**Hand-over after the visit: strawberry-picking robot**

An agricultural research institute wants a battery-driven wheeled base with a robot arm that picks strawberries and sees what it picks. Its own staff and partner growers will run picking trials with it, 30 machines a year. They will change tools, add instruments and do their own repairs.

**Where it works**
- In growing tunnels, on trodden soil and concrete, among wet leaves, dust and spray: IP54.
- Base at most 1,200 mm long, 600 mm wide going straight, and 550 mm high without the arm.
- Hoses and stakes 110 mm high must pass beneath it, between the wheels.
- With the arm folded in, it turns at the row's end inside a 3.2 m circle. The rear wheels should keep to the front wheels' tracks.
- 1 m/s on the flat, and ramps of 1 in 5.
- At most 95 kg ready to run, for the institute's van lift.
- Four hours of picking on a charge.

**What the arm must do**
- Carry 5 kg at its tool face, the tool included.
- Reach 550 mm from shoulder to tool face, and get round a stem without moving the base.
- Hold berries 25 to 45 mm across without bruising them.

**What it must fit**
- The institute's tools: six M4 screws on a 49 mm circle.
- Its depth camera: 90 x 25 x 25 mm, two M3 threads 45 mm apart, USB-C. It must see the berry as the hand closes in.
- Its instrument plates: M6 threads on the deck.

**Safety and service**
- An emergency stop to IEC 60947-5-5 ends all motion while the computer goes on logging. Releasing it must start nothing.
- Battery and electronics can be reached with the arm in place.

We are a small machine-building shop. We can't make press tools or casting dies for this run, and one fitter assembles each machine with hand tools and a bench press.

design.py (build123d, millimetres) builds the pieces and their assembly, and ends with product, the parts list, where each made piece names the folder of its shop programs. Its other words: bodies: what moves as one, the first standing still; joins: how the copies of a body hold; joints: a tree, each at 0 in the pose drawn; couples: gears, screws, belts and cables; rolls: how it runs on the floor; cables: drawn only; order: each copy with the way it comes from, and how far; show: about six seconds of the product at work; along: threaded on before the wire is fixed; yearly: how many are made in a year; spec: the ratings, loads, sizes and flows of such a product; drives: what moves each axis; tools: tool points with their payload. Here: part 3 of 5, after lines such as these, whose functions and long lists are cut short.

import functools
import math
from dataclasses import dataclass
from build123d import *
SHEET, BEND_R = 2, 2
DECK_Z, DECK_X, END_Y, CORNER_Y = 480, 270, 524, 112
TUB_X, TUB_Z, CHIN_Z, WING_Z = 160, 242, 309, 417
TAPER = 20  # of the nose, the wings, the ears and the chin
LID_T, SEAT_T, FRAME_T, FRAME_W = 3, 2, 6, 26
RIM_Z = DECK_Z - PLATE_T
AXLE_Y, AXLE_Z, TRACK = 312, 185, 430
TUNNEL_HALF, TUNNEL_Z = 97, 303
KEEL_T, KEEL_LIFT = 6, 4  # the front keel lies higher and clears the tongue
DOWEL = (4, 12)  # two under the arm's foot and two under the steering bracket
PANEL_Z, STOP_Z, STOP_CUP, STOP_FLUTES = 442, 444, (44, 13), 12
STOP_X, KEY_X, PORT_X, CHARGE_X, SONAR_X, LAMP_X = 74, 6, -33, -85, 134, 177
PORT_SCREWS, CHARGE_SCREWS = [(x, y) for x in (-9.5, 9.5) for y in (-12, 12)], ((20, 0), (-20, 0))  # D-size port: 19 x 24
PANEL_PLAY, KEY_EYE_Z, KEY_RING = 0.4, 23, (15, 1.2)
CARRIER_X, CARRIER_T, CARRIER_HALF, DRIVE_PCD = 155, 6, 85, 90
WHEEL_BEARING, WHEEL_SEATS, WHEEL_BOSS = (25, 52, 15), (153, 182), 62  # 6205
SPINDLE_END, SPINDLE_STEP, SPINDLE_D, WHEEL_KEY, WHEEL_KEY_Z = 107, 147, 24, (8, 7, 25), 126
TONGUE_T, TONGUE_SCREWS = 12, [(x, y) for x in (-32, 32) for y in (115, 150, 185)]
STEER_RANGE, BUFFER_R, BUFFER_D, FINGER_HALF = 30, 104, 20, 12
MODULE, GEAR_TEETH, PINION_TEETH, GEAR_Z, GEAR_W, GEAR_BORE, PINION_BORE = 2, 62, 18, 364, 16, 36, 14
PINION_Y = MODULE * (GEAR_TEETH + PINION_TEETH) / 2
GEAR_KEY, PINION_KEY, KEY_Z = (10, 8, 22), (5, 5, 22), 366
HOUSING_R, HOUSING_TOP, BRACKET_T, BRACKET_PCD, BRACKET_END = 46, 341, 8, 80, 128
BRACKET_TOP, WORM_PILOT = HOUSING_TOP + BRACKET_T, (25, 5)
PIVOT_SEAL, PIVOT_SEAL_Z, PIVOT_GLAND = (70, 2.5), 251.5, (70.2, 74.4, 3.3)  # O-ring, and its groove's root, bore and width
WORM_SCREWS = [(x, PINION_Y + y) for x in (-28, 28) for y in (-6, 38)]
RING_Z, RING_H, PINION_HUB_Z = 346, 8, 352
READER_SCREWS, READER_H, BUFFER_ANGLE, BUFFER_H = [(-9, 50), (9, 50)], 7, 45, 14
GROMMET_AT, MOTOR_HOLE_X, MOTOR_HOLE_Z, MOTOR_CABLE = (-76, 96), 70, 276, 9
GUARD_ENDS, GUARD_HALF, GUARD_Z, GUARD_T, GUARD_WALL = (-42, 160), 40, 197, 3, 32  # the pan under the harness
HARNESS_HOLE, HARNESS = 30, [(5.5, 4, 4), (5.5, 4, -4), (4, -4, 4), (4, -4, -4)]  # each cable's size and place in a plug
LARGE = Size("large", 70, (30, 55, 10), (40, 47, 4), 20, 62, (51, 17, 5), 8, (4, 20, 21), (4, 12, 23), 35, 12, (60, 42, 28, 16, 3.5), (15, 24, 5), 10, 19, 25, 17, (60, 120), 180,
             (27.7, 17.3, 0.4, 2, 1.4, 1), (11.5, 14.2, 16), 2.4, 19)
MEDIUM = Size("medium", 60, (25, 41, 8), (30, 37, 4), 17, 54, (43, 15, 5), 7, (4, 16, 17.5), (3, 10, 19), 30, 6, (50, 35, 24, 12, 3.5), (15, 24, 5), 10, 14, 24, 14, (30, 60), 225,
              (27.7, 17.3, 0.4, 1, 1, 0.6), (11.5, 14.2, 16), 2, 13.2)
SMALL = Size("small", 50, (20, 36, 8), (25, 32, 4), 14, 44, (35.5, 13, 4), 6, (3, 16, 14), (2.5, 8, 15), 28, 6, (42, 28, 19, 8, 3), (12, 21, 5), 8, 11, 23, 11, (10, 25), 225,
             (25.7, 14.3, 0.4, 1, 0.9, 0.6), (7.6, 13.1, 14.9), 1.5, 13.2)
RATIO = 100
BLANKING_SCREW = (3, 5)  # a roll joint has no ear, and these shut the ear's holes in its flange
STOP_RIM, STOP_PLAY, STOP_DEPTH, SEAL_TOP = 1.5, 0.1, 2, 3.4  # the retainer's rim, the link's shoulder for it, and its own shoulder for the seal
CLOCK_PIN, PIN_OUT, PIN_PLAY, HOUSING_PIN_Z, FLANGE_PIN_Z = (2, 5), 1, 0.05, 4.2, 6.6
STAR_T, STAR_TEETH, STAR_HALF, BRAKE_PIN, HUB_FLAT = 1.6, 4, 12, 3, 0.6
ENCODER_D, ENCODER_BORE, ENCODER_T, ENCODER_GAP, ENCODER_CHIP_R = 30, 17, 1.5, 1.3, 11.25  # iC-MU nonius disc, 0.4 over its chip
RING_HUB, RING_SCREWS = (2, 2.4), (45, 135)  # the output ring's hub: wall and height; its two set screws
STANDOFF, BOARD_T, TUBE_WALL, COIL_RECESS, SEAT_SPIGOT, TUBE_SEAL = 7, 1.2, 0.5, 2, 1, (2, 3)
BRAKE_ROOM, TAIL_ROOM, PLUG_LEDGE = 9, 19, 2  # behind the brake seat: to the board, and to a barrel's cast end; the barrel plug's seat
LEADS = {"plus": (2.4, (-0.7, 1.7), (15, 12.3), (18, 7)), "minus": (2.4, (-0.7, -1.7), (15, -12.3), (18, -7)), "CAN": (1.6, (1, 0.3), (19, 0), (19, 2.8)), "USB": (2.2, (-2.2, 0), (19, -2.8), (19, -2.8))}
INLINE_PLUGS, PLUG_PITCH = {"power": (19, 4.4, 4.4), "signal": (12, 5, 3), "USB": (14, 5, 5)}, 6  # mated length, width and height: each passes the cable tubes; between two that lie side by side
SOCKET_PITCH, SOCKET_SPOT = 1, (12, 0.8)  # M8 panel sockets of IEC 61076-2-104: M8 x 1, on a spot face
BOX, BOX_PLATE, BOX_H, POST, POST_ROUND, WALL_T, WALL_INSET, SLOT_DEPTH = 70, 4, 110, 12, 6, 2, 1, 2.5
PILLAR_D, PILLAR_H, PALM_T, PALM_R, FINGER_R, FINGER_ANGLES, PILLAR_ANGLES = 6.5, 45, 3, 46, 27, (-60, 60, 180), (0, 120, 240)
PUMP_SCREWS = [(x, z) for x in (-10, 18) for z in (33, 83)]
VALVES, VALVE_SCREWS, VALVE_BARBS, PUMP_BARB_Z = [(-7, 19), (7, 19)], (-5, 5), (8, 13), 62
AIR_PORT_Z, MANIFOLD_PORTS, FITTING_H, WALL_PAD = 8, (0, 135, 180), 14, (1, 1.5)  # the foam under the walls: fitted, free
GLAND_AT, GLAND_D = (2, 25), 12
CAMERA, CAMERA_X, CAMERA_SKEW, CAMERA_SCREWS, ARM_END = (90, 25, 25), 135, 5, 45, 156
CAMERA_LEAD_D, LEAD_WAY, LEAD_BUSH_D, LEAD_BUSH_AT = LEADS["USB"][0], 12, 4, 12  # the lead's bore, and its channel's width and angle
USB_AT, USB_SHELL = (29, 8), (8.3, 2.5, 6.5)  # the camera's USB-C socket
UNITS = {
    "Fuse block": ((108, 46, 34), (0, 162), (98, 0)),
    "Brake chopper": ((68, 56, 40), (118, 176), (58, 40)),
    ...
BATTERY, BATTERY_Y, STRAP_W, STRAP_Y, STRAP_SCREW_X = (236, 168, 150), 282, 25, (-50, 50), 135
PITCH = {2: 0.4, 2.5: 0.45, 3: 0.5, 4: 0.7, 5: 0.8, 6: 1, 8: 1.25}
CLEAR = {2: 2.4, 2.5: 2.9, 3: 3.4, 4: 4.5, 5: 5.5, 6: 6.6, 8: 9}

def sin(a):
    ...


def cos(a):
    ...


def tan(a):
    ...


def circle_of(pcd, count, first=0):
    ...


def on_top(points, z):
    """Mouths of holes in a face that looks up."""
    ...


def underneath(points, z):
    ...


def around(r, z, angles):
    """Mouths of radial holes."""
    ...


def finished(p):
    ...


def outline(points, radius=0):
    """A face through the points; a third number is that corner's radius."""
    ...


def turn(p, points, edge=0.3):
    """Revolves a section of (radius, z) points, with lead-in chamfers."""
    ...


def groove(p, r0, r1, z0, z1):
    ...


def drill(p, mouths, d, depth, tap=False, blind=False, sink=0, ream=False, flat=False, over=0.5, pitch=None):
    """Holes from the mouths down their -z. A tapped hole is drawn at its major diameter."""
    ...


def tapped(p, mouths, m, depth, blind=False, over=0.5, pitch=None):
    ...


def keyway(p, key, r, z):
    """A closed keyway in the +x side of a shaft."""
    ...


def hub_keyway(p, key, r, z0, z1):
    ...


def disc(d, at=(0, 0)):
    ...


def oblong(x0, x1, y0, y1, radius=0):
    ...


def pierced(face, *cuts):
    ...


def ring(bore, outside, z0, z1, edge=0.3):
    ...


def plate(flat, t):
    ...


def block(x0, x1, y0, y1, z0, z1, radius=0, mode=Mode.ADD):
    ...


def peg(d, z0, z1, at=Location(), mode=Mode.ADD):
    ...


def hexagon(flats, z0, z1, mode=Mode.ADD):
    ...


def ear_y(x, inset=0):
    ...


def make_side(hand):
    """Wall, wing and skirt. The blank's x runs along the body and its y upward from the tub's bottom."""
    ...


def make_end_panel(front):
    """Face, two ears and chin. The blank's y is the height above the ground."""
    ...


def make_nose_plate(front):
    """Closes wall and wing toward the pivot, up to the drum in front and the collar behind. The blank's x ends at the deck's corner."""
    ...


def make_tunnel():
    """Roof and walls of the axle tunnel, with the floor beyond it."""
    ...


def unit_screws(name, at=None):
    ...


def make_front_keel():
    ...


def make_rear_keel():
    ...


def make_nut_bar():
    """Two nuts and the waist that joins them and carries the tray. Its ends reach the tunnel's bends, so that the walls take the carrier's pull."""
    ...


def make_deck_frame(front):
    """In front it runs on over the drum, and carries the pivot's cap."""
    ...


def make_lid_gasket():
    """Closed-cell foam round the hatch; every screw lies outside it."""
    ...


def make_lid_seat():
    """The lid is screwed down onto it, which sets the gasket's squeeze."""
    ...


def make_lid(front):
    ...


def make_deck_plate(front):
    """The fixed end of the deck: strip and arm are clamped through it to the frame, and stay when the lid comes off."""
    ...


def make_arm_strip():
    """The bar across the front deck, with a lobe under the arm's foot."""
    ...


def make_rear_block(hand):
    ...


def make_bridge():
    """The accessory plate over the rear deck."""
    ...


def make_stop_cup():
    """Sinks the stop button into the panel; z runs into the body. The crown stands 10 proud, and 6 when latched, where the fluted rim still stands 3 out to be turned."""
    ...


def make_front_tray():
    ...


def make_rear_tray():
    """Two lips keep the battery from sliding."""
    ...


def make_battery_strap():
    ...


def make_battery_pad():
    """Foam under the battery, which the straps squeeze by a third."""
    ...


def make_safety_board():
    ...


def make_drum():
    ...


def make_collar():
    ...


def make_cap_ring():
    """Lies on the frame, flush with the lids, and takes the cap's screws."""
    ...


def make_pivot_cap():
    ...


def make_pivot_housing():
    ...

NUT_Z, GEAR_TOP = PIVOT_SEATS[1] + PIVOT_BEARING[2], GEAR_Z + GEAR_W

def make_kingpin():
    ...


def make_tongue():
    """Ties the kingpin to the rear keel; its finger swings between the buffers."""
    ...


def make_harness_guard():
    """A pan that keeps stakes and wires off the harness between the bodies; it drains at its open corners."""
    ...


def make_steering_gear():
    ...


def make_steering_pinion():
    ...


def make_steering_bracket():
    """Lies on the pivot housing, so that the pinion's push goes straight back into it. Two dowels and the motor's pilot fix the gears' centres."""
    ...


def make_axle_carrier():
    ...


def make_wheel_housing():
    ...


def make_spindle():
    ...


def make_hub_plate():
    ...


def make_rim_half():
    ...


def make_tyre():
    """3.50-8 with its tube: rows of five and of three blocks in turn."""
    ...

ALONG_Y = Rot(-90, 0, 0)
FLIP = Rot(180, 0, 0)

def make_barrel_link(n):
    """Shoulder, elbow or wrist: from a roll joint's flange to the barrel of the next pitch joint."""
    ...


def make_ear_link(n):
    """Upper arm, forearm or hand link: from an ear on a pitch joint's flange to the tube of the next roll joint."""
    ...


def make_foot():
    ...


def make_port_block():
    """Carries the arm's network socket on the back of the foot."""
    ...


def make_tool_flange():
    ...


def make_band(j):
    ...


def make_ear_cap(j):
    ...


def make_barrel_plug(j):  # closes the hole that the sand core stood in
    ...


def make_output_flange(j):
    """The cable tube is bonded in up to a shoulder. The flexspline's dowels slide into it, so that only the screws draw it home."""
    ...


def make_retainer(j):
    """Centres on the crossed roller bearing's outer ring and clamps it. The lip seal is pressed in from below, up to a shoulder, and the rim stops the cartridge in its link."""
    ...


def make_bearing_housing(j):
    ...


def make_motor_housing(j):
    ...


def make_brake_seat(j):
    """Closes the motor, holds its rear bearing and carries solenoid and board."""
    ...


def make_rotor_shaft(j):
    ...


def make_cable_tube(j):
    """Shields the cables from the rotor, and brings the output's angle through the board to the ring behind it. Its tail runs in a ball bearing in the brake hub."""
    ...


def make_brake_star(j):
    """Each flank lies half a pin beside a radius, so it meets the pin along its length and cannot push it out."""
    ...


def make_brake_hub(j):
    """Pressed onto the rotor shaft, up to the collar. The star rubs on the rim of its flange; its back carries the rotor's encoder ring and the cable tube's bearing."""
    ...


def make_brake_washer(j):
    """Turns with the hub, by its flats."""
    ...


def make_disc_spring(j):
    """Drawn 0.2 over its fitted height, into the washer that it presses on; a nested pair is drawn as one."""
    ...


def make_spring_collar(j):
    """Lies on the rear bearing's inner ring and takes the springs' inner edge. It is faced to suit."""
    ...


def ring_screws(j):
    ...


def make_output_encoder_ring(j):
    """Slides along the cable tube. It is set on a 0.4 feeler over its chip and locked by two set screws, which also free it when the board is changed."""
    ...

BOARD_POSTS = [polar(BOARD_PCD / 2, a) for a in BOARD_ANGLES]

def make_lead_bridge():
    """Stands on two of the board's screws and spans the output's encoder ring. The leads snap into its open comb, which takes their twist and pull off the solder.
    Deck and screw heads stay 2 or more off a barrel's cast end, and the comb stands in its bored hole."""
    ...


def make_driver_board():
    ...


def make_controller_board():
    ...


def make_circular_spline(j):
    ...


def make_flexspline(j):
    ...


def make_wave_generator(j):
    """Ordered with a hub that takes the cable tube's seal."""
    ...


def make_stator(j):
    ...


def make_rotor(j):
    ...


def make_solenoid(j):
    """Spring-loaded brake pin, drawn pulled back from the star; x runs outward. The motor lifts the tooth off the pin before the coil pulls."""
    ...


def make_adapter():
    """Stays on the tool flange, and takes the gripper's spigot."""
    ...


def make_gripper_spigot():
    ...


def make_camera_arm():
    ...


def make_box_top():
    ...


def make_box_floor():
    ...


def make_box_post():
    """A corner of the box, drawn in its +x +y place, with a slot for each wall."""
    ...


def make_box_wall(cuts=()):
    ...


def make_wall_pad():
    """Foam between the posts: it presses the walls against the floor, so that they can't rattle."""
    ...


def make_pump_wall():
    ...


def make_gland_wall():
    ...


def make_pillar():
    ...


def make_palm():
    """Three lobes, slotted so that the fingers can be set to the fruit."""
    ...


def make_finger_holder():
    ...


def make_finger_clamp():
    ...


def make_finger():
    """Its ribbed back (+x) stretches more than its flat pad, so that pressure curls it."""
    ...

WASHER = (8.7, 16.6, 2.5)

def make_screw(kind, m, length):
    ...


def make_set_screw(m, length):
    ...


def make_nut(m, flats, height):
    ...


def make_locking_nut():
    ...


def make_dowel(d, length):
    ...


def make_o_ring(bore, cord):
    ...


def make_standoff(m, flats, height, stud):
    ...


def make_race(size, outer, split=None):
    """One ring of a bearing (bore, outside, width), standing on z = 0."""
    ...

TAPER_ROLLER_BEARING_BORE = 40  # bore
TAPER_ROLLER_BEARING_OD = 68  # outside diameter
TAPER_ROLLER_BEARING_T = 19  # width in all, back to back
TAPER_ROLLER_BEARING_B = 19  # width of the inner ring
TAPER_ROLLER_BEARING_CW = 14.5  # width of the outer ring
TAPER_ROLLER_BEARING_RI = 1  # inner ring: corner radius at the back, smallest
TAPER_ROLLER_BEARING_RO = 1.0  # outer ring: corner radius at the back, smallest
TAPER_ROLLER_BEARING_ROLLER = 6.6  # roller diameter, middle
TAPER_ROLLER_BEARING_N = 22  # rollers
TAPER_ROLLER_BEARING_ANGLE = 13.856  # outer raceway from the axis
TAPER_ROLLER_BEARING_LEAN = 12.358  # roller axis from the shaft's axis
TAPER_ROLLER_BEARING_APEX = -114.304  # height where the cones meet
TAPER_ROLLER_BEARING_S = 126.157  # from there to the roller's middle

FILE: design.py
def make_taper_roller_bearing_outer_ring():
    slope = math.tan(math.radians(TAPER_ROLLER_BEARING_ANGLE))
    with BuildPart() as ring:
        Cylinder(TAPER_ROLLER_BEARING_OD / 2, TAPER_ROLLER_BEARING_CW, align=(Align.CENTER, Align.CENTER, Align.MIN))
        fillet(ring.edges().filter_by(GeomType.CIRCLE).sort_by(Axis.Z)[0], TAPER_ROLLER_BEARING_RO)
        Cone(0.04 - TAPER_ROLLER_BEARING_APEX * slope, 0.04 + (TAPER_ROLLER_BEARING_CW - TAPER_ROLLER_BEARING_APEX) * slope, TAPER_ROLLER_BEARING_CW, align=(Align.CENTER, Align.CENTER, Align.MIN), mode=Mode.SUBTRACT)
    return ring.part


def make_taper_roller_bearing_inner_ring():
    half = math.radians(TAPER_ROLLER_BEARING_ANGLE - TAPER_ROLLER_BEARING_LEAN)  # the roller's own taper
    slope = math.tan(math.radians(TAPER_ROLLER_BEARING_LEAN) - half)
    long = 0.68 * TAPER_ROLLER_BEARING_B
    low, high = TAPER_ROLLER_BEARING_T - 0.87 * TAPER_ROLLER_BEARING_B, TAPER_ROLLER_BEARING_T - 0.19 * TAPER_ROLLER_BEARING_B  # the raceway lies between two ribs
    r_low, r_high = (low - TAPER_ROLLER_BEARING_APEX) * slope + 0.05, (high - TAPER_ROLLER_BEARING_APEX) * slope + 0.05
    cage = (TAPER_ROLLER_BEARING_BORE + TAPER_ROLLER_BEARING_OD) / 4 + 0.2 * TAPER_ROLLER_BEARING_ROLLER
    flare = 0.41 * TAPER_ROLLER_BEARING_B * math.tan(math.radians(TAPER_ROLLER_BEARING_LEAN))
    with BuildPart() as ring:
        with Locations((0, 0, (low + high) / 2)):
            Cone(cage - flare, cage + flare, 0.82 * TAPER_ROLLER_BEARING_B)
            Cone(cage - flare - 0.12 * TAPER_ROLLER_BEARING_ROLLER, cage + flare - 0.12 * TAPER_ROLLER_BEARING_ROLLER, 0.82 * TAPER_ROLLER_BEARING_B, mode=Mode.SUBTRACT)
        with Locations(*[Rot(0, 0, 360 * k / TAPER_ROLLER_BEARING_N) * Pos(0, 0, TAPER_ROLLER_BEARING_APEX) * Rot(0, TAPER_ROLLER_BEARING_LEAN, 0) * Pos(0, 0, TAPER_ROLLER_BEARING_S) for k in range(TAPER_ROLLER_BEARING_N)]):
            Cone((TAPER_ROLLER_BEARING_S - long / 2) * math.tan(half), (TAPER_ROLLER_BEARING_S + long / 2) * math.tan(half), long)
        with BuildSketch(Plane.XZ):
            Polygon((TAPER_ROLLER_BEARING_BORE / 2, TAPER_ROLLER_BEARING_T - TAPER_ROLLER_BEARING_B), (r_low + 0.12 * TAPER_ROLLER_BEARING_ROLLER, TAPER_ROLLER_BEARING_T - TAPER_ROLLER_BEARING_B), (r_low + 0.12 * TAPER_ROLLER_BEARING_ROLLER, low), (r_low, low), (r_high, high),
                    (r_high + 0.35 * TAPER_ROLLER_BEARING_ROLLER, high), (r_high + 0.35 * TAPER_ROLLER_BEARING_ROLLER, TAPER_ROLLER_BEARING_T), (TAPER_ROLLER_BEARING_BORE / 2, TAPER_ROLLER_BEARING_T), align=None)
        revolve(axis=Axis.Z)
        fillet(ring.edges().filter_by(GeomType.CIRCLE).group_by(Axis.Z)[-1].sort_by(SortBy.RADIUS)[0], TAPER_ROLLER_BEARING_RI)
    return ring.part


def make_key(key):
    with BuildPart() as p:
        with BuildSketch(Plane.YZ):
            SlotOverall(key[2] - 0.1, key[0] - 0.02, rotation=90)
        extrude(amount=key[1])
    return finished(p)


def make_circlip(groove_d, outside, t):
    with BuildPart() as p:
        extrude(pierced(disc(outside, (-0.8, 0)), disc(groove_d), oblong(0, outside, -1.5, 1.5)), t)
    return finished(p)

def make_lock_nut():
    with BuildPart() as p:
        turn(p, [(20, 0), (25, 0), (29, 2.5), (29, 9), (20, 9)])
        with PolarLocations(29, 4):
            Box(5, 6, 20, mode=Mode.SUBTRACT)
    return finished(p)


GEARHEAD = (SPINDLE_END - 2, CARRIER_X - CARRIER_T, 60)  # its two faces; the motor's height over the axle


def make_wheel_motor():
    """Flat gearhead, finned motor and brake; y is up."""
    back, face, rise = GEARHEAD
    with BuildPart() as p:
        block(-48, 48, -48, rise + 44, back, face, 14)
        peg(80, 34, back, Pos(0, rise, 0))
        for z in range(42, 100, 10):
            peg(88, z, z + 4, Pos(0, rise, 0))
        peg(60, 6, 34, Pos(0, rise, 0))
        peg(36.1, back, face, mode=Mode.SUBTRACT)
        tapped(p, on_top(circle_of(DRIVE_PCD, 4, 45), face), 8, 16, blind=True)
    return finished(p)


def make_wheel_motor_sleeve():
    with BuildPart() as p:
        turn(p, [(SPINDLE_D / 2, GEARHEAD[0]), (18, GEARHEAD[0]), (18, SPINDLE_STEP - 1), (SPINDLE_D / 2, SPINDLE_STEP - 1)])
        hub_keyway(p, WHEEL_KEY, SPINDLE_D / 2, GEARHEAD[0], SPINDLE_STEP)
    return finished(p)


def make_worm_motor():
    with BuildPart() as p:
        block(-36, 36, PINION_Y - 32, PINION_Y + 50, HOUSING_TOP - 60, HOUSING_TOP, 8)
        peg(56, 36, 146, Pos(0, PINION_Y + 26, HOUSING_TOP - 30) * Rot(0, 90, 0))
        peg(WORM_PILOT[0] - 0.03, HOUSING_TOP, HOUSING_TOP + WORM_PILOT[1], Pos(0, PINION_Y, 0))
        peg(20.1, HOUSING_TOP - 45, BRACKET_TOP, Pos(0, PINION_Y, 0), Mode.SUBTRACT)
        tapped(p, on_top(WORM_SCREWS, HOUSING_TOP), 5, 10, blind=True)
    return finished(p)


def make_worm_shaft():
    r = PINION_BORE / 2 - 0.01
    with BuildPart() as p:
        turn(p, [(0, HOUSING_TOP - 44.9), (10, HOUSING_TOP - 44.9), (10, PINION_HUB_Z), (r, PINION_HUB_Z), (r, GEAR_TOP + 4), (0, GEAR_TOP + 4)])
        groove(p, 6.7, r, GEAR_TOP, GEAR_TOP + 1.1)
        keyway(p, PINION_KEY, PINION_BORE / 2, KEY_Z)
    return finished(p)


def make_reader():
    with BuildPart() as p:
        block(-14, 14, 32.6, 55, 0, READER_H, 2)
        drill(p, on_top(READER_SCREWS, READER_H), CLEAR[3], READER_H)
    return finished(p)


def make_harness_plug():
    """Split rubber insert, drawn at its free size: it seals and grips the four cables."""
    r = HARNESS_HOLE / 2
    with BuildPart() as p:
        turn(p, [(0, -2), (r + 2, -2), (r + 2, 0), (r + 0.3, 0), (r + 0.3, TONGUE_T - 3), (r - 0.7, TONGUE_T - 1), (0, TONGUE_T - 1)], 0)
        for d, x, y in HARNESS:
            peg(d, -2, TONGUE_T, Pos(x, y), Mode.SUBTRACT)
    return finished(p)


def make_grommet(bore, hole, t):
    """Its tapered lip is pushed through the hole."""
    with BuildPart() as p:
        turn(p, [(bore / 2, -2), (hole / 2 + 2, -2), (hole / 2 + 2, 0), (hole / 2, 0), (hole / 2, t), (hole / 2 + 1.2, t), (hole / 2, t + 2), (bore / 2, t + 2)], 0)
    return finished(p)


def make_unit(name):
    """A cased unit on a flanged base; drives and converter carry fins."""
    (w, d, h), _, _ = UNITS[name]
    with BuildPart() as p:
        block(-w / 2, w / 2, -d / 2, d / 2, 0, 3, 3)
        block(10 - w / 2, w / 2 - 10, -d / 2, d / 2, 3, h, 2)
        if d > 40:
            with Locations((0, 0, h)), GridLocations(8, 0, int((w - 28) / 8), 1):
                Box(4, d + 2, 16, mode=Mode.SUBTRACT)
        drill(p, on_top(unit_screws(name, (0, 0)), 3), CLEAR[3], 3)
    return finished(p)


def make_battery():
    w, d, h = BATTERY
    with BuildPart() as p:
        block(-w / 2, w / 2, -d / 2, d / 2, 0, h)
        fillet(p.edges(), 4)
        for x in (-70, 70):
            peg(14, 0, 8, Pos(x, -d / 2, h - 30) * Rot(90, 0, 0))
    return finished(p)


def make_fitting(head, thread, length, bore=0):
    """A round panel part: its head stands on z = 0 and its barrel runs down."""
    with BuildPart() as p:
        turn(p, [(bore / 2, -length), (thread / 2, -length), (thread / 2, 0), *head, (bore / 2, head[-1][1])], 0)
    return finished(p)


def make_stop_button():
    with BuildPart() as p:
        add(make_fitting([(14, 0), (14, 7), (9, 7), (9, 13), (16.5, 13), (16.5, 22, 3), (8, 25)], 22, 42))
        for at in on_top(circle_of(37, STOP_FLUTES), 0):
            peg(5, 12, 25, at, Mode.SUBTRACT)
    return finished(p)


def make_key_switch():
    return make_fitting([(14.5, 0), (14.5, 5), (12, 11)], 22, 40)


def make_switch_key():
    with BuildPart() as p:
        peg(15, 0, 3)
        extrude(Plane.YZ.offset(-1) * pierced(outline([(-4, 2), (4, 2), (4, 9), (11, 12, 3), (11, 28, 7), (-11, 28, 7), (-11, 12, 3), (-4, 9)]), disc(5, (0, KEY_EYE_Z))), 2)
    return finished(p)


def make_data_port():
    """D-size socket, behind the panel."""
    with BuildPart() as p:
        block(-13, 13, -15.5, 15.5, -4, 0, 3)
        peg(23.6, -26, SHEET)
        peg(20, -10, SHEET, mode=Mode.SUBTRACT)
        tapped(p, on_top(PORT_SCREWS, 0), 3, 4)
    return finished(p)


def make_charge_socket():
    with BuildPart() as p:
        extrude(outline([(-34, 0, 5.5), (0, -18, 14), (34, 0, 5.5), (0, 18, 14)]), 3)
        peg(25.6, -24, 0)
        peg(29, 3, 10)
        for x in (-11, 11):
            block(x - 2, x + 2, 6, 19, 3, 9, 1)  # the cap's hinge
        block(-5, 5, -19, -12, 6, 10, 1.5)  # and its tab
        drill(p, on_top(CHARGE_SCREWS, 3), CLEAR[3], 3)
    return finished(p)


def camera_outline(less=0):
    w, h, _ = CAMERA
    return oblong(less - h / 2, h / 2 - less, less - w / 2, w / 2 - less, h / 2 - less - 0.5)


def on_camera(y):
    """On the long side that looks toward the gripper."""
    return Location(Plane((-CAMERA[1] / 2, y, USB_AT[1]), x_dir=(0, 1, 0), z_dir=(-1, 0, 0)))


def usb_outline(more):
    w, h, _ = USB_SHELL
    return oblong(-w / 2 - more, w / 2 + more, -h / 2 - more, h / 2 + more, h / 2 + more - 0.1)


def make_camera_plug():
    with BuildPart() as p:
        extrude(usb_outline(0), 0.3 - USB_SHELL[2])
        extrude(usb_outline(1.6), 12)
    return finished(p)


def make_inline_plug(kind):
    """Plug and socket of one lead, mated along x."""
    length, width, height = INLINE_PLUGS[kind]
    body = disc(width) if width == height else outline([(-width / 2, -height / 2), (width / 2, -height / 2), (width / 2, height / 4), (width / 2 - height / 4, height / 2), (-width / 2, height / 2)])
    with BuildPart() as p:
        extrude(Plane.YZ * pierced(body, disc(LEADS["plus" if kind == "power" else "USB"][0])), length / 2, both=True)
    return finished(p)


def make_camera():
    with BuildPart() as p:
        extrude(camera_outline(), CAMERA[2])
        chamfer(p.edges().group_by(Axis.Z)[0], 1.5)
        extrude(Pos(0, 0, CAMERA[2] - 1) * camera_outline(1.5), 1, mode=Mode.SUBTRACT)
        with Locations(*[(side * CAMERA[1] / 2, y, 8) for side in (1, -1) for y in range(-26, 27, 4) if side > 0 or 4 < abs(y) and y < USB_AT[0] - 6]):
            Box(2, 1.8, 7, mode=Mode.SUBTRACT)
        peg(6.35, -6, 0, on_camera(0), Mode.SUBTRACT)  # 1/4-20 tripod socket
        extrude(on_camera(USB_AT[0]) * usb_outline(0), -USB_SHELL[2], mode=Mode.SUBTRACT)
        tapped(p, underneath([(0, side * CAMERA_SCREWS / 2) for side in (1, -1)], 0), 3, 4, blind=True)  # two M3, 45 apart
    return finished(p)


def make_camera_glass():
    return plate(camera_outline(1.55), 1)


def make_pump():
    """Hangs on a wall's inner face; y runs along the box."""
    with BuildPart() as p:
        block(-15, 22.5, 27, 89, -6, 0, 3)
        block(-11, 19, 56, 78, -32, -6, 3)
        peg(24, 20, 56, Pos(4, 0, -19) * ALONG_Y)
        for x, _ in VALVES:
            peg(2.4, -35, -32, Pos(x, PUMP_BARB_Z))  # inlet and outlet
        tapped(p, on_top(PUMP_SCREWS, 0), 3, 6)
    return finished(p)


def make_air_valve():
    with BuildPart() as p:
        block(-6, 6, -9, 9, 0, 16, 1)
        peg(12, 16, 38)
        for z in VALVE_BARBS:
            peg(2.4, 6, 10, around(0, z, [0])[0])
        tapped(p, underneath([(0, y) for y in VALVE_SCREWS], 0), 3, 7, blind=True)
    return finished(p)


def make_air_distributor():
    """Three push-in ports for 4 mm tube, on a bulkhead stud."""
    with BuildPart() as p:
        peg(5, -BOX_PLATE - 5, 0)
        hexagon(9, 0, 4)
        peg(8.5, 4, AIR_PORT_Z + 4.5)
        for mouth in around(0, AIR_PORT_Z, FINGER_ANGLES):
            peg(8, 0, 11, mouth)
            peg(4, 0, 11, mouth, Mode.SUBTRACT)
        peg(2.5, -BOX_PLATE - 5, AIR_PORT_Z + 1, mode=Mode.SUBTRACT)
    return finished(p)


def make_air_manifold():
    """Screws onto the distributor's stud inside the box, with a barb for each valve and for the pressure sensor."""
    with BuildPart() as p:
        hexagon(9, 0, AIR_PORT_Z + 3)
        for mouth in around(0, AIR_PORT_Z, MANIFOLD_PORTS):
            peg(2.4, 0, 9, mouth)
            peg(1.5, 0, 9, mouth, Mode.SUBTRACT)
        peg(5, 0, 6, mode=Mode.SUBTRACT)
        peg(3.5, 6, AIR_PORT_Z + 1.5, mode=Mode.SUBTRACT)
    return finished(p)


def make_air_fitting():
    """Straight push-in fitting for 4 mm tube; its long stud clamps the finger's holder to the palm."""
    with BuildPart() as p:
        peg(5, -13, 0)
        hexagon(9, 0, 4)
        peg(8.5, 4, FITTING_H)
        peg(4, 3, FITTING_H, mode=Mode.SUBTRACT)
        peg(2.5, -13, 3, mode=Mode.SUBTRACT)
    return finished(p)


def make_tool_plug():
    """Angled plug in the wrist's socket: z runs out of the wrist, y toward the gripper."""
    with BuildPart() as p:
        peg(9, 0, 20)
        peg(10.5, 0, 7)
        peg(8, 0, 6.5, mode=Mode.SUBTRACT)
        peg(7, 0, 14, Pos(0, 0, 15.5) * ALONG_Y)
    return finished(p)


def make_splice():
    """Two-pole lever splice in the gripper's lead, along z."""
    with BuildPart() as p:
        block(-6, 6, -9, 9, -23, 23, 2)
        with Locations(*[(-7, y, z) for y in (-4.5, 4.5) for z in (-14, 14)]):
            Box(3, 6, 15)
        peg(4.2, -23, 23, mode=Mode.SUBTRACT)
        for y in (-4.5, 4.5):
            peg(3, 7, 9, Pos(0, y, -16) * Rot(0, -90, 0), Mode.SUBTRACT)
    return finished(p)


def gripper_board_outline():
    return pierced(oblong(-22.5, 22.5, -22.5, 22.5, 4), *[disc(2.2, at) for at in BOARD_POSTS])


def make_gripper_board():
    return plate(gripper_board_outline(), 1.6)


# ================================================================ the list of pieces
PIECES, SHAPES = {}, {}
STEEL, ALU, ALU_SHEET, ALU_HARD, WHITE = "mild steel S235", "aluminium 6061-T6", "aluminium 5052-H32", "aluminium 7075-T6", "#f1f1ec paint"


def made(name, material, finish, function, *args, **more):
    PIECES[name] = {"folder": name.lower().replace(" ", "_"), "material": material, "finish": finish, **more}
    SHAPES[name] = functools.partial(function, *args)


def bought(name, what, material, finish, grams, function, *args, **more):
    PIECES[name] = {"bought": what, **({"material": material, "finish": finish, "grams": grams} if material else {}), **more}
    SHAPES[name] = functools.partial(function, *args)


def thread(male, d, a, b, pitch=None):
    return {"male": male, "d": d, "pitch": pitch or PITCH[d], "from": list(a), "to": list(b)}


def sockets(points, d, z0, z1):
    return [thread(False, d, (x, y, z0), (x, y, z1)) for x, y in points]


def screw(kind, m, length):
    """Enters a screw in the list, and gives its name."""
    name = f"{ {'cap': 'Cap', 'button': 'Button', 'sunk': 'Countersunk', 'hex': 'Hexagon'}[kind]} screw M{m}x{length}"
    if (kind, m) == ("sunk", 3):
        bought(name, f"countersunk screw DIN 965 M3x{length}, class 8.8, zinc-plated", "steel", "zinc steel", round(0.2 + 0.04 * length, 2), make_screw, kind, m, length, threads=[thread(True, 3, (0, 0, -1.3), (0, 0, -length))])
    else:
        bought(name, f"{ {'cap': 'ISO4762', 'button': 'ISO7380', 'sunk': 'ISO10642', 'hex': 'ISO4017'}[kind]} M{m}x{length}", None, None, None, make_screw, kind, m, length)
    return name


def bearing(name, what, size, grams=None, split=None):
    for part, outer, share in (("inner", False, 0.4), ("outer", True, 0.6)):
        bought(f"{name} {part} ring", what, grams and "bearing steel", "steel", grams and round(grams * share, 1), make_race, size, outer, split)


made("Left side", ALU_SHEET, WHITE, make_side, -1)
made("Right side", ALU_SHEET, WHITE, make_side, 1)
made("Front panel", ALU_SHEET, WHITE, make_end_panel, True)
made("Rear panel", ALU_SHEET, WHITE, make_end_panel, False)
made("Front nose plate", ALU_SHEET, WHITE, make_nose_plate, True)
made("Rear nose plate", ALU_SHEET, WHITE, make_nose_plate, False)
made("Tunnel", ALU_SHEET, WHITE, make_tunnel)
made("Front keel", ALU_SHEET, WHITE, make_front_keel)
made("Rear keel", ALU_SHEET, WHITE, make_rear_keel)
made("Nut bar", STEEL, "zinc steel", make_nut_bar)
made("Front frame", ALU_SHEET, WHITE, make_deck_frame, True)
made("Rear frame", ALU_SHEET, WHITE, make_deck_frame, False)
made("Stop cup", ALU, WHITE, make_stop_cup)
made("Drum", ALU_SHEET, WHITE, make_drum)
made("Collar", ALU_SHEET, WHITE, make_collar)
made("Lid gasket", "foam", "black rubber", make_lid_gasket)  # closed-cell EPDM
made("Lid seat", "acetal (POM)", "black plastic", make_lid_seat)
made("Front deck plate", ALU_SHEET, "aluminium", make_deck_plate, True)
made("Rear deck plate", ALU_SHEET, "aluminium", make_deck_plate, False)
made("Front lid", ALU_SHEET, "aluminium", make_lid, True)
made("Rear lid", ALU_SHEET, "aluminium", make_lid, False)
made("Cap ring", ALU_SHEET, "aluminium", make_cap_ring)
made("Pivot cap", ALU_SHEET, "aluminium", make_pivot_cap)
made("Arm strip", ALU, "aluminium", make_arm_strip)
made("Left block", ALU, "aluminium", make_rear_block, -1)
made("Right block", ALU, "aluminium", make_rear_block, 1)
made("Bridge", ALU, "aluminium", make_bridge)
made("Front tray", ALU_SHEET, "aluminium", make_front_tray)
made("Rear tray", ALU_SHEET, "aluminium", make_rear_tray)
made("Battery strap", ALU_SHEET, "aluminium", make_battery_strap)
made("Battery pad", "foam", "black rubber", make_battery_pad)
made("Safety board", "FR4", "green", make_safety_board)
made("Pivot housing", ALU, "aluminium", make_pivot_housing)
made("Kingpin", "alloy steel 42CrMo4", "blackened steel", make_kingpin, threads=[thread(True, 40, (0, 0, RING_Z), (0, 0, NUT_Z - 0.5), 1.5)])
made("Tongue", ALU, "black paint", make_tongue)
made("Harness guard", ALU_SHEET, "black paint", make_harness_guard)
made("Steering gear", "steel C45", "blackened steel", make_steering_gear)
made("Steering pinion", "steel C45", "blackened steel", make_steering_pinion)
made("Steering bracket", ALU, "aluminium", make_steering_bracket)
made("Axle carrier", ALU_SHEET, "black paint", make_axle_carrier)
made("Wheel housing", ALU, "aluminium", make_wheel_housing)
made("Spindle", "steel C45", "blackened steel", make_spindle)
made("Hub plate", ALU, "black paint", make_hub_plate)
made("Rim half", "structural steel S355", "#e0342c paint", make_rim_half)

TYRE, WHEEL_MOTOR = "pneumatic tyre 3.50-8 with inner tube, block tread, 370 x 96, 150 kg", "brushless gear motor 24 V 200 W, flat hollow-shaft gearbox 50 to 1, 25 N m, Hall sensors, power-off brake"
WORM_MOTOR, STEER_ENCODER = "worm gear motor 24 V 100 W, self-locking, 12 rpm, 20 N m", "magnetic encoder ring and reader 64, bore 36, absolute 18 bit"
bought("Tyre", TYRE, "rubber NR", "#38332f rubber", 2000, make_tyre)
bought("Wheel motor", WHEEL_MOTOR, "aluminium", "black paint", 3000, make_wheel_motor, threads=sockets(circle_of(DRIVE_PCD, 4, 45), 8, GEARHEAD[1], GEARHEAD[1] - 16))
bought("Wheel motor sleeve", WHEEL_MOTOR, "steel", "steel", 200, make_wheel_motor_sleeve)
bought("Steering motor", WORM_MOTOR, "aluminium", "grey paint", 1700, make_worm_motor, threads=sockets(WORM_SCREWS, 5, HOUSING_TOP, HOUSING_TOP - 10))
bought("Steering motor shaft", WORM_MOTOR, "steel", "steel", 160, make_worm_shaft)
bought("Steering encoder ring", STEER_ENCODER, "steel", "blackened steel", 130, ring, GEAR_BORE, 64, RING_Z, RING_Z + RING_H)
bought("Steering encoder reader", STEER_ENCODER, "plastic", "black plastic", 10, make_reader)
bearing("Wheel bearing", "BEARING 6205", WHEEL_BEARING)  # ordered as 6205-2RS: the seals are not drawn
TAPER_BEARING = "taper roller bearing 32008, 40 x 68 x 19"
bought("Pivot bearing inner ring", TAPER_BEARING, "bearing steel 100Cr6 ring and rollers, pressed steel cage", "ground steel", 181, make_taper_roller_bearing_inner_ring)
bought("Pivot bearing outer ring", TAPER_BEARING, "bearing steel 100Cr6", "ground steel", 89, make_taper_roller_bearing_outer_ring)
bought("Lock nut", "lock nut KM8 M40x1.5, self-locking", "steel", "steel", 85, make_lock_nut, threads=[thread(False, 40, (0, 0, 0), (0, 0, 9), 1.5)])
for name, key in (("Wheel key", WHEEL_KEY), ("Gear key", GEAR_KEY), ("Pinion key", PINION_KEY)):
    bought(name, "feather key with round ends, {} wide, {} high, {} long".format(*key), "steel C45", "steel", round(math.prod(key) * 0.007, 1), make_key, key)
for name, shaft, seat, outside, t, grams in (("Wheel circlip", 25, 23.9, 30, 1.2, 1.9), ("Gear circlip", 36, 34, 42, 1.75, 5), ("Pinion circlip", 14, 13.4, 18, 1, 0.6)):
    bought(name, f"shaft circlip DIN 471 {shaft} x {t}", "spring steel", "blackened steel", grams, make_circlip, seat, outside, t, flexible=True)
BUFFER = f"rubber buffer bush {BUFFER_D} x {BUFFER_H}, bonded to a steel sleeve for M6"
bought("Steering buffer", BUFFER, "rubber NR", "black rubber", 4, ring, 11, BUFFER_D, 0.5, BUFFER_H - 0.5, 1)
bought("Buffer sleeve", BUFFER, "steel", "zinc steel", 7, ring, 6.4, 11, 0, BUFFER_H, 0)
bought("Pivot seal", "ORING {}x{}".format(*PIVOT_SEAL), None, None, None, make_o_ring, *PIVOT_SEAL)
bought("Harness plug", f"split rubber cable insert for a {HARNESS_HOLE} mm hole, four cables", "rubber EPDM", "black rubber", 10, make_harness_plug)
bought("Tunnel grommet", f"rubber grommet {MOTOR_CABLE} x 14 x 2", "rubber EPDM", "black rubber", 1, make_grommet, MOTOR_CABLE, 14, SHEET)
bought("Dowel", "ISO2338 {}x{}".format(*DOWEL), None, None, None, make_dowel, *DOWEL)
bought("Carrier washer", "wedge-lock washer pair M8, {} x {} x {}".format(*WASHER), "hardened steel", "zinc steel", 2.8, ring, *WASHER[:2], 0, WASHER[2], 0)
bought("Rim nut", "ISO7040 M8", None, None, None, make_locking_nut)
bought("Battery", "lithium iron phosphate battery 25.6 V 40 Ah, 100 A, with protection board and thermistor", "plastic", "#24406e plastic", 8200, make_battery)
for name, what, finish, grams in (("Wheel drive", "two-channel brushless motor drive 24 V, 2 x 30 A peak, 1 W idle, CAN with switchable 120 ohm, brake outputs, inputs for lamps and sensors", "black anodised aluminium", 380),
                                  ("Arm converter", "two-way DC-DC converter 18-36 V to 24 V 30 A, 50 A for 5 s, enable input, 0.2 W when off, finned", "aluminium", 520), ("Steering drive", "DC motor drive 24 V 15 A, 1 W idle, CAN, encoder input", "black anodised aluminium", 150),
                                  ("Computer", "fanless computer 12 V 25 W, CAN, RS-485, Ethernet, USB 3, wireless", "dark grey paint", 700), ("Contactor", "DC contactor 80 A with mirror contact, coil 24 V 3 W", "black plastic", 110),
                                  ("Fuse holder", "fuse holder with MIDI fuse 60 A", "black plastic", 60), ("Fuse block", "fuse block 32 V 100 A, two banks of six blade fuses, with negative bus", "black plastic", 170),
                                  ("Brake chopper", "shunt regulator with 1 ohm braking resistor, threshold 25 to 35 V, 700 W for 1 s, 30 W lasting, finned", "aluminium", 160)):
    bought(name, what, "plastic" if "plastic" in finish else "aluminium", finish, grams, make_unit, name)
bought("Stop button", "emergency stop button 22 mm to IEC 60947-5-5, fluted 33 mm mushroom head, 4 mm stroke, push to latch, twist to release, 2 NC positive opening, 24 V 3 A", "plastic", "#e8302a plastic", 45, make_stop_button, threads=[thread(True, 22, (0, 0, 0), (0, 0, -14), 1)])
KEY_SWITCH = "key selector switch 22 mm, off - on - start with spring return, 24 V 10 A"
bought("Key switch", KEY_SWITCH, "plastic", "black plastic", 45, make_key_switch, threads=[thread(True, 22, (0, 0, 0), (0, 0, -14), 1)])
bought("Switch key", KEY_SWITCH, "brass", "chrome", 9, make_switch_key)
bought("Key ring", KEY_SWITCH, "spring steel", "nickel", 0.5, make_o_ring, *KEY_RING)
bought("Lamp", "signal lamp 16 mm, LED amber 24 V 0.5 W", "brass", "#d9b85a plastic", 14, make_fitting, [(9.5, 0), (9.5, 2), (7, 5.5), (3, 7)], 16, 20, threads=[thread(True, 16, (0, 0, 0), (0, 0, -12), 1)])
bought("Sonar", "ultrasonic range sensor 40 kHz, 24 V 0.3 W, M18", "plastic", "white plastic", 16, make_fitting, [(11, 0), (11, 1), (9.5, 2)], 18, 24, threads=[thread(True, 18, (0, 0, 0), (0, 0, -14), 1)])
for m, flats in ((22, 27), (18, 22), (16, 19), (12, 15)):
    bought(f"Panel nut M{m}", f"panel nut M{m}, {flats} across flats", "brass", "nickel", round(0.025 * (0.866 * flats**2 - 0.785 * m**2), 1), make_nut, m, flats, 3, threads=[thread(False, m, (0, 0, 0), (0, 0, 3), 1.5 if m == 12 else 1)])
bought("Data port", "D-size panel socket, Ethernet, sealed, with tapped metal flange", "zinc", "black paint", 40, make_data_port, threads=sockets(PORT_SCREWS, 3, 0, -4))
bought("Charging socket", "flanged charging socket with cap, 2 touch-proof poles, 30 V 20 A", "plastic", "black plastic", 30, make_charge_socket)
bought("Socket nut", "ISO4032 M3", None, None, None, make_nut, 3, 5.5, 2.4)
for name, m, flats, height, stud in (("Standoff M2", 2, 4, STANDOFF, 3), ("Driver standoff", 2, 4, BRAKE_ROOM, 3), ("Standoff M3", 3, 5.5, 8, 3), ("Tongue post", 6, 10, TUB_Z - TONGUE_T - GUARD_Z, 10), ("Keel post", 6, 10, TUB_Z - GUARD_Z, 6)):
    bought(name, f"male-female hexagon standoff M{m} x {height} + {stud}, brass", "brass", "brass", round(0.006 * flats**2 * height, 1), make_standoff, m, flats, height, stud,
           threads=[thread(True, m, (0, 0, 0), (0, 0, -stud)), thread(False, m, (0, 0, height), (0, 0, 0.2 * height))])

LINKS = ["Foot", "Shoulder", "Upper arm", "Elbow", "Forearm", "Wrist", "Hand link", "Tool flange"]
made("Foot", ALU, WHITE, make_foot)
for n in range(1, 7):
    made(LINKS[n], "aluminium A356", WHITE, make_barrel_link if n % 2 else make_ear_link, n)
made("Tool flange", ALU, WHITE, make_tool_flange)
made("Port block", ALU, WHITE, make_port_block)
made("Controller board", "FR4", "green", make_controller_board)
made("Driver board", "FR4", "green", make_driver_board)
for j, (spline, cup, cam, stator, rotor, roller) in ((LARGE, (105, 45, 95, 195, 90, 115)), (MEDIUM, (70, 32, 55, 105, 45, 46)), (SMALL, (45, 18, 32, 55, 18, 40))):
    size = j.name.title()
    for name, material, finish, function in (("output flange", ALU_HARD, "aluminium", make_output_flange), ("retainer", ALU_HARD, "aluminium", make_retainer), ("bearing housing", ALU_HARD, "aluminium", make_bearing_housing),
                                             ("motor housing", ALU_HARD, "aluminium", make_motor_housing), ("brake seat", ALU_HARD, "aluminium", make_brake_seat), ("rotor shaft", "alloy steel 42CrMo4", "steel", make_rotor_shaft),
                                             ("cable tube", "stainless steel 303", "steel", make_cable_tube), ("band", "rubber EPDM", "black rubber", make_band),
                                             ("brake washer", "stainless steel 304", "steel", make_brake_washer), ("ear cap", ALU_SHEET, "black paint", make_ear_cap), ("barrel plug", ALU_SHEET, WHITE, make_barrel_plug)):
        made(f"{size} {name}", material, finish, function, j)
    reducer = f"strain wave reducer, high-torque short cup set {j.frame}, hollow, {RATIO} to 1, {j.torque[0]} N m"
    motor = f"frameless torque motor {j.motor[0]} x {j.motor[3]}, 24 V, {j.torque[0] / 72:.2f} N m, {j.torque[1] / 60:.2f} N m peak"
    bought(f"{size} circular spline", reducer, "cast iron", "grey steel", spline, make_circular_spline, j)
    bought(f"{size} flexspline", reducer, "alloy steel", "bright steel", cup, make_flexspline, j, threads=sockets(circle_of(j.out[2], 6), j.out[0], j.roller_z, j.roller_z - j.cup[2]))
    bought(f"{size} wave generator", reducer, "bearing steel", "bright steel", cam, make_wave_generator, j)
    bought(f"{size} stator", motor, "laminated silicon steel", "copper", stator, make_stator, j)
    bought(f"{size} rotor", motor, "steel ring with neodymium magnets", "nickel", rotor, make_rotor, j)
    bought(f"{size} lip seal", "rotary shaft seal {} x {} x {}".format(*j.seal), "rubber NBR", "black rubber", 2, ring, j.seal[0], j.seal[1] + 0.3, SEAL_TOP - j.seal[2], SEAL_TOP, 0.4)  # its rubber coat is 0.3 over size
    bought(f"{size} disc spring", "disc spring for ball bearings {} x {} x {}, {} nested, {} high when free".format(*j.clutch), "spring steel", "blackened steel", round(2.2 * j.clutch[2] * j.clutch[3], 1), make_disc_spring, j, flexible=True)
    bought(f"{size} dowel", "ISO2338 {}x{}".format(*j.dowel), None, None, None, make_dowel, *j.dowel[:2])
    bearing(f"{size} roller bearing", "crossed roller bearing {} x {} x {}".format(*j.roller), j.roller, roller, sum(j.roller[:2]) / 2)
# The two encoder rings face the board from either side, each over its own chip. The field of their 1.28 mm poles falls to a thousandth on the way to the other chip.
NONIUS = f"magnetic encoder ring {ENCODER_D} x {{}} x {ENCODER_T}, absolute, nonius tracks of 32 and 31 pole pairs on a steel back"
for j, size, number in ((MEDIUM, "Wide", 6802), (SMALL, "Narrow", 6801)):
    made(f"{size} brake star", "phosphor bronze", "bronze", make_brake_star, j)
    made(f"{size} brake hub", "alloy steel 42CrMo4", "steel", make_brake_hub, j)
    made(f"{size} spring collar", "alloy steel 42CrMo4", "steel", make_spring_collar, j)
    bearing(f"{size} tail bearing", "shielded miniature ball bearing {} x {} x {}".format(*j.pilot_ball), j.pilot_ball, 1.3)
    bought(f"{size} brake solenoid", f"spring-applied pin brake solenoid, hardened {BRAKE_PIN} mm pin, 1.5 mm stroke, 24 V, 16 W for 30 ms and 0.6 W holding", "steel", "steel", 3.5 if j is SMALL else 5, make_solenoid, j)
    bearing(f"{size} rotor bearing", f"BEARING {number}", j.ball)  # ordered as 2RS, which keeps the reducer's grease out of the motor: the seals are not drawn
    bought(f"{size} tube seal", f"rotary shaft seal G {j.tube} x {j.tube + 2 * TUBE_SEAL[0]} x {TUBE_SEAL[1]}", "rubber NBR", "black rubber", 0.5, ring, j.tube, j.tube + 2 * TUBE_SEAL[0] + 0.2, 0, TUBE_SEAL[1])
    bought(f"{size} wave washer", f"wave washer for bearing {number}", "spring steel", "blackened steel", 0.3, ring, j.ball[1] - 4, j.ball[1] - 0.5, 0, 0.5, 0, flexible=True)  # 1.5 high when free; drawn flat at its fitted height
    bought(f"{size} output encoder ring", NONIUS.format(j.tube) + ", with a hub for two set screws", "steel", "black", 7, make_output_encoder_ring, j,
           threads=[thread(False, 2, tuple(mouth.position), tuple((mouth * Pos(0, 0, -RING_HUB[0])).position)) for mouth in ring_screws(j)])
bought("Rotor encoder ring", NONIUS.format(ENCODER_BORE), "steel", "black", 4, ring, ENCODER_BORE, ENCODER_D, 0, ENCODER_T, 0)
bought("Ring set screw", f"ISO4026 M2x{RING_HUB[0]}", None, None, None, make_set_screw, 2, RING_HUB[0])
bought("Blanking screw", "ISO4026 M{}x{}".format(*BLANKING_SCREW), None, None, None, make_set_screw, *BLANKING_SCREW)

bought("Clocking pin", "ISO2338 {}x{}".format(*CLOCK_PIN), None, None, None, make_dowel, *CLOCK_PIN)
made("Lead bridge", "PA12", "black plastic", make_lead_bridge)
for kind, what, finish, grams in (("power", "one pole, sleeved 3 mm gold spring contact, 35 A, 70 A peak", "yellow plastic", 1.2), ("signal", "4 poles at 1 mm, keyed, latching, 2 A", "white plastic", 0.3),
                                  ("USB", "4 poles in a screening shell, keyed, 90 ohm, for USB 2.0", "nickel", 1)):
    bought(f"Inline plug {kind}", f"inline connector, plug and socket, {what}", "brass" if kind == "USB" else "plastic", finish, grams, make_inline_plug, kind)
M8_STUD = [thread(True, 8, (0, 0, 0), (0, 0, -8), SOCKET_PITCH)]
bought("Network socket", "circular panel socket M8, 4 poles, Ethernet", "brass", "nickel", 6, make_fitting, [(5.5, 0), (5.5, 3), (4, 3), (4, 8)], 8, 12, threads=M8_STUD)
TOOL_PLUG = "circular connector M8, 6 poles, 24 V 1.5 A, panel socket with angled plug"
bought("Tool socket", TOOL_PLUG, "brass", "nickel", 5, make_fitting, [(5.5, 0), (5.5, 4), (4, 4), (4, 9)], 8, 9, threads=M8_STUD + [thread(True, 8, (0, 0, 4), (0, 0, 9), 1)])
bought("Tool plug", TOOL_PLUG, "brass", "nickel", 9, make_tool_plug, threads=[thread(False, 8, (0, 0, 0), (0, 0, 6.5), 1)])

made("Adapter", ALU, "aluminium", make_adapter)
made("Gripper spigot", ALU, "aluminium", make_gripper_spigot)
made("Camera arm", ALU_SHEET, "aluminium", make_camera_arm)
made("Box top", ALU, "aluminium", make_box_top)
made("Box floor", ALU, "aluminium", make_box_floor)
made("Box post", ALU, "aluminium", make_box_post)
made("Box wall", ALU_SHEET, "aluminium", make_box_wall)
made("Pump wall", ALU_SHEET, "aluminium", make_pump_wall)
made("Gland wall", ALU_SHEET, "aluminium", make_gland_wall)
made("Wall pad", "foam", "black rubber", make_wall_pad)
made("Pillar", ALU, "aluminium", make_pillar)
made("Palm", ALU_SHEET, "aluminium", make_palm)
made("Finger holder", ALU, "black paint", make_finger_holder)
made("Finger clamp", ALU, "black paint", make_finger_clamp)
made("Finger", "silicone", "#1d2f8f rubber", make_finger)  # platinum-cured, for food
made("Gripper board", "FR4", "green", make_gripper_board)
DEPTH_CAMERA = "stereo depth camera 90 x 25 x 25, USB-C, runs on USB 2.0, 5 V 2 W"
bought("Camera", DEPTH_CAMERA, "aluminium", "aluminium", 68, make_camera, threads=sockets([(0, side * CAMERA_SCREWS / 2) for side in (1, -1)], 3, 0, 4))
bought("Camera glass", DEPTH_CAMERA, "glass", "black plastic", 4, make_camera_glass)
bought("Camera plug", "USB-C plug, moulded onto its lead", "plastic", "black plastic", 2, make_camera_plug)
bought("Air pump", "diaphragm air pump 24 V 6 W, -50 to +80 kPa", "plastic", "black plastic", 130, make_pump, threads=sockets(PUMP_SCREWS, 3, 0, -6))
bought("Air valve", "solenoid valve 3/2, 24 V 1 W", "plastic", "dark grey plastic", 25, make_air_valve, threads=sockets([(0, y) for y in VALVE_SCREWS], 3, 0, 7))
bought("Air distributor", "push-in bulkhead distributor M5, three ports for 4 mm tube", "brass", "nickel", 14, make_air_distributor, threads=[thread(True, 5, (0, 0, 0), (0, 0, -BOX_PLATE - 5))])
bought("Air manifold", "barbed manifold, female M5 with sealed thread, three barbs for 3 mm tube", "brass", "nickel", 5, make_air_manifold, threads=[thread(False, 5, (0, 0, 0), (0, 0, 6))])
bought("Air fitting", "straight push-in fitting M5 with sealed thread, long stud, for 4 mm tube", "brass", "nickel", 6, make_air_fitting, threads=[thread(True, 5, (0, 0, 0), (0, 0, -13))])
bought("Lead gland", "cable gland M12 x 1.5, low head", "plastic", "black plastic", 4, make_fitting, [(8, 0), (8, 3), (5.5, 7)], GLAND_D, 7, 4.2, threads=[thread(True, 12, (0, 0, 0), (0, 0, -7), 1.5)])
bought("Lead bush", f"split rubber cable bush {CAMERA_LEAD_D} x {LEAD_BUSH_D} x 6", "rubber EPDM", "black rubber", 0.1, ring, CAMERA_LEAD_D + 0.1, LEAD_BUSH_D + 0.1, -6, 0)
bought("Splice", "inline lever splice connector, 2 poles, 32 A", "plastic", "white plastic", 8, make_splice)  # it joins the power pair, and the CAN pair runs by it uncut; all four are drawn as one lead


# ================================================================ where each copy goes, and in what order
PLACES, BODIES, JOINS, JOINTS, COUPLES, DRIVES, CABLES, ORDER = {}, {"front": []}, [], [], [], [], [], []
UP, DOWN = (0, 0, 1), (0, 0, -1)


def spot(frame, point=(0, 0, 0)):
    return [round(v, 4) for v in (frame * Pos(*point)).position]


def heading(frame, way=UP):
    return [round(v, 6) for v in ((frame * Pos(*way)).position - frame.position).normalized()]


def copy(name, body, place):
    PLACES.setdefault(name, []).append(place)
    BODIES.setdefault(body, []).append(label := f"{name}-{len(PLACES[name])}")
    return label


def join(how, *chain):
    JOINS.extend([chain[0], other, how] for other in chain[1:])


def hinge(name, on, moves, frame, limits=None, way=UP, **more):
    JOINTS.append({"name": name, "type": "hinge", "on": on, "moves": moves, "at": spot(frame), "axis": heading(frame, way), **({"range": limits} if limits else {}), **more})


class Bench:
    """A run of assembly steps. Places and ways are given in its frame; a named one is a group that is built aside."""

    def __init__(self, body, frame, name=None):
        self.body, self.frame, self.name, self.steps = body, frame, name, [] if name else ORDER

    def step(self, copies, way=UP, travel=60, **more):
        self.steps.append({"put": copies, **({"from": heading(self.frame, way), "travel": travel} if way and self.steps else {}), **more})

    def put(self, name, place=Location(), way=UP, travel=60, body=None, **more):
        self.step([label := copy(name, body or self.body, self.frame * place)], way, travel, **more)
        return label

    def many(self, name, places, way=UP, travel=60, body=None):
        self.step(labels := [copy(name, body or self.body, self.frame * place) for place in places], way, travel)
        return labels

    def screws(self, kind, m, length, mouths, body=None):
        """Screws that point the same way go in one step."""
        for way in dict.fromkeys(tuple(heading(mouth)) for mouth in mouths):
            self.many(screw(kind, m, length), [mouth for mouth in mouths if tuple(heading(mouth)) == way], way, length + 6, body)

    def bearing(self, name, place, inner, outer, way=UP, travel=60):
        self.step(rings := [copy(f"{name} {part} ring", body, self.frame * place) for part, body in (("inner", inner), ("outer", outer))], way, travel)
        return rings

    def dowels(self, into, points, z, body=None):
        join("press", into, *self.many("Dowel", on_top(points, z - DOWEL[1] / 2), UP, 15, body))

    def clocking_pin(self, into, j, z):
        place = around(j.r + PIN_OUT - CLOCK_PIN[1], z, [j.key])[0]
        join("press", into, self.put("Clocking pin", place, heading(place), 10))

    def moves(self, *path):
        return [[round(v * Vector(*move).length, 3) for v in heading(self.frame, move)] for move in path]

    def take(self, group, way=UP, travel=60, path=None):
        self.steps.append({"group": group.name, "steps": group.steps})
        self.steps.append({"put": ["@" + group.name], **({"path": self.moves(*path)} if path else {"from": heading(self.frame, way), "travel": travel})})


def cable(d, finish, *legs):
    """A cable through the corners of its legs (body, frame, points), with bends of three diameters or more."""
    corners = [(body, Vector(*spot(frame, point))) for body, frame, points in legs for point in points]
    ways = [(b[1] - a[1]).normalized() for a, b in zip(corners, corners[1:])]
    through = [(*corners[0], ways[0])]
    for (body, at), before, after in zip(corners[1:], ways, ways[1:]):
        reach = 3.15 * d * tan(before.get_angle(after) / 2)
        through += [(body, at - before * reach, before), (body, at + after * reach, after)] if reach > 0.3 else [(body, at, (before + after).normalized())]
    through.append((*corners[-1], ways[-1]))
    CABLES.append({"d": d, "finish": finish, "through": [[body, [round(v, 3) for v in at], [round(v, 4) for v in way]] for body, at, way in through]})


def facing(origin, x, z):
    return Location(Plane(origin, x_dir=x, z_dir=z))


FRONT, REAR = Rot(0, 0, 180), Location()
INWARD, OUTWARD = (0, -1, 0), (0, 1, 0)


def on_panel(x, z=PANEL_Z):
    return facing((x, END_Y, z), (-1, 0, 0), OUTWARD)


def on_ear(side):
    return facing((side * LAMP_X, ear_y(LAMP_X), PANEL_Z), (-cos(TAPER), side * sin(TAPER), 0), (side * sin(TAPER), cos(TAPER), 0))


def from_inside(bench, name, *places):
    """Down through the hatch and out toward the panel."""
    bench.step([copy(name, bench.body, bench.frame * place) for place in places], None, path=bench.moves([-190 * v for v in heading(places[0], DOWN if "nut" in name else UP)], (0, 0, 90)))


def panel_part(bench, name, place, m):
    bench.put(name, place, heading(place), 70)
    from_inside(bench, f"Panel nut M{m}", place * Pos(0, 0, -SHEET) * FLIP)


def weld_tub(bench, front):
    """MIG and TIG seams. The outside seams are dressed and all open edges are brushed to R 0.5; then the tub is coated as one."""
    end, tunnel = "Front" if front else "Rear", bench.put("Tunnel", Pos(0, AXLE_Y, TUNNEL_Z))
    keel = bench.put(f"{end} keel", Pos(0, 0, TUB_Z + KEEL_LIFT * front), INWARD)
    join("weld", tunnel, keel)
    shroud = bench.put("Drum" if front else "Collar", Pos(0, 0, TUB_Z + KEEL_LIFT * front + KEEL_T))
    sides = [bench.put(name, facing((hand * TUB_X, 0, TUB_Z), (0, -hand, 0), (-hand, 0, 0)), (hand, 0, 0)) for name, hand in (("Left side", -1), ("Right side", 1))]
    panel = bench.put(f"{end} panel", facing((0, END_Y, 0), (1, 0, 0), INWARD), OUTWARD)
    if front:
        join("weld", panel, bench.put("Stop cup", on_panel(STOP_X, STOP_Z) * Pos(0, 0, -SHEET) * FLIP, INWARD))
    frame = bench.put(f"{end} frame", Pos(0, 0, RIM_Z - FRAME_T))
    join("weld", shroud, keel, frame)
    join("weld", panel, tunnel, frame)
    for side, hand in zip(sides, (-1, 1)):
        inward = Vector(-hand * sin(TAPER), cos(TAPER), 0)
        nose = bench.put(f"{end} nose plate", facing(Vector(hand * DECK_X, CORNER_Y, 0) + inward * SHEET * (hand > 0), (hand * cos(TAPER), sin(TAPER), 0), inward * -hand), (hand * cos(TAPER), sin(TAPER) - 0.2, 0), 260)
        join("weld", side, tunnel, keel, panel, frame, nose)
        join("weld", nose, keel, frame, shroud)
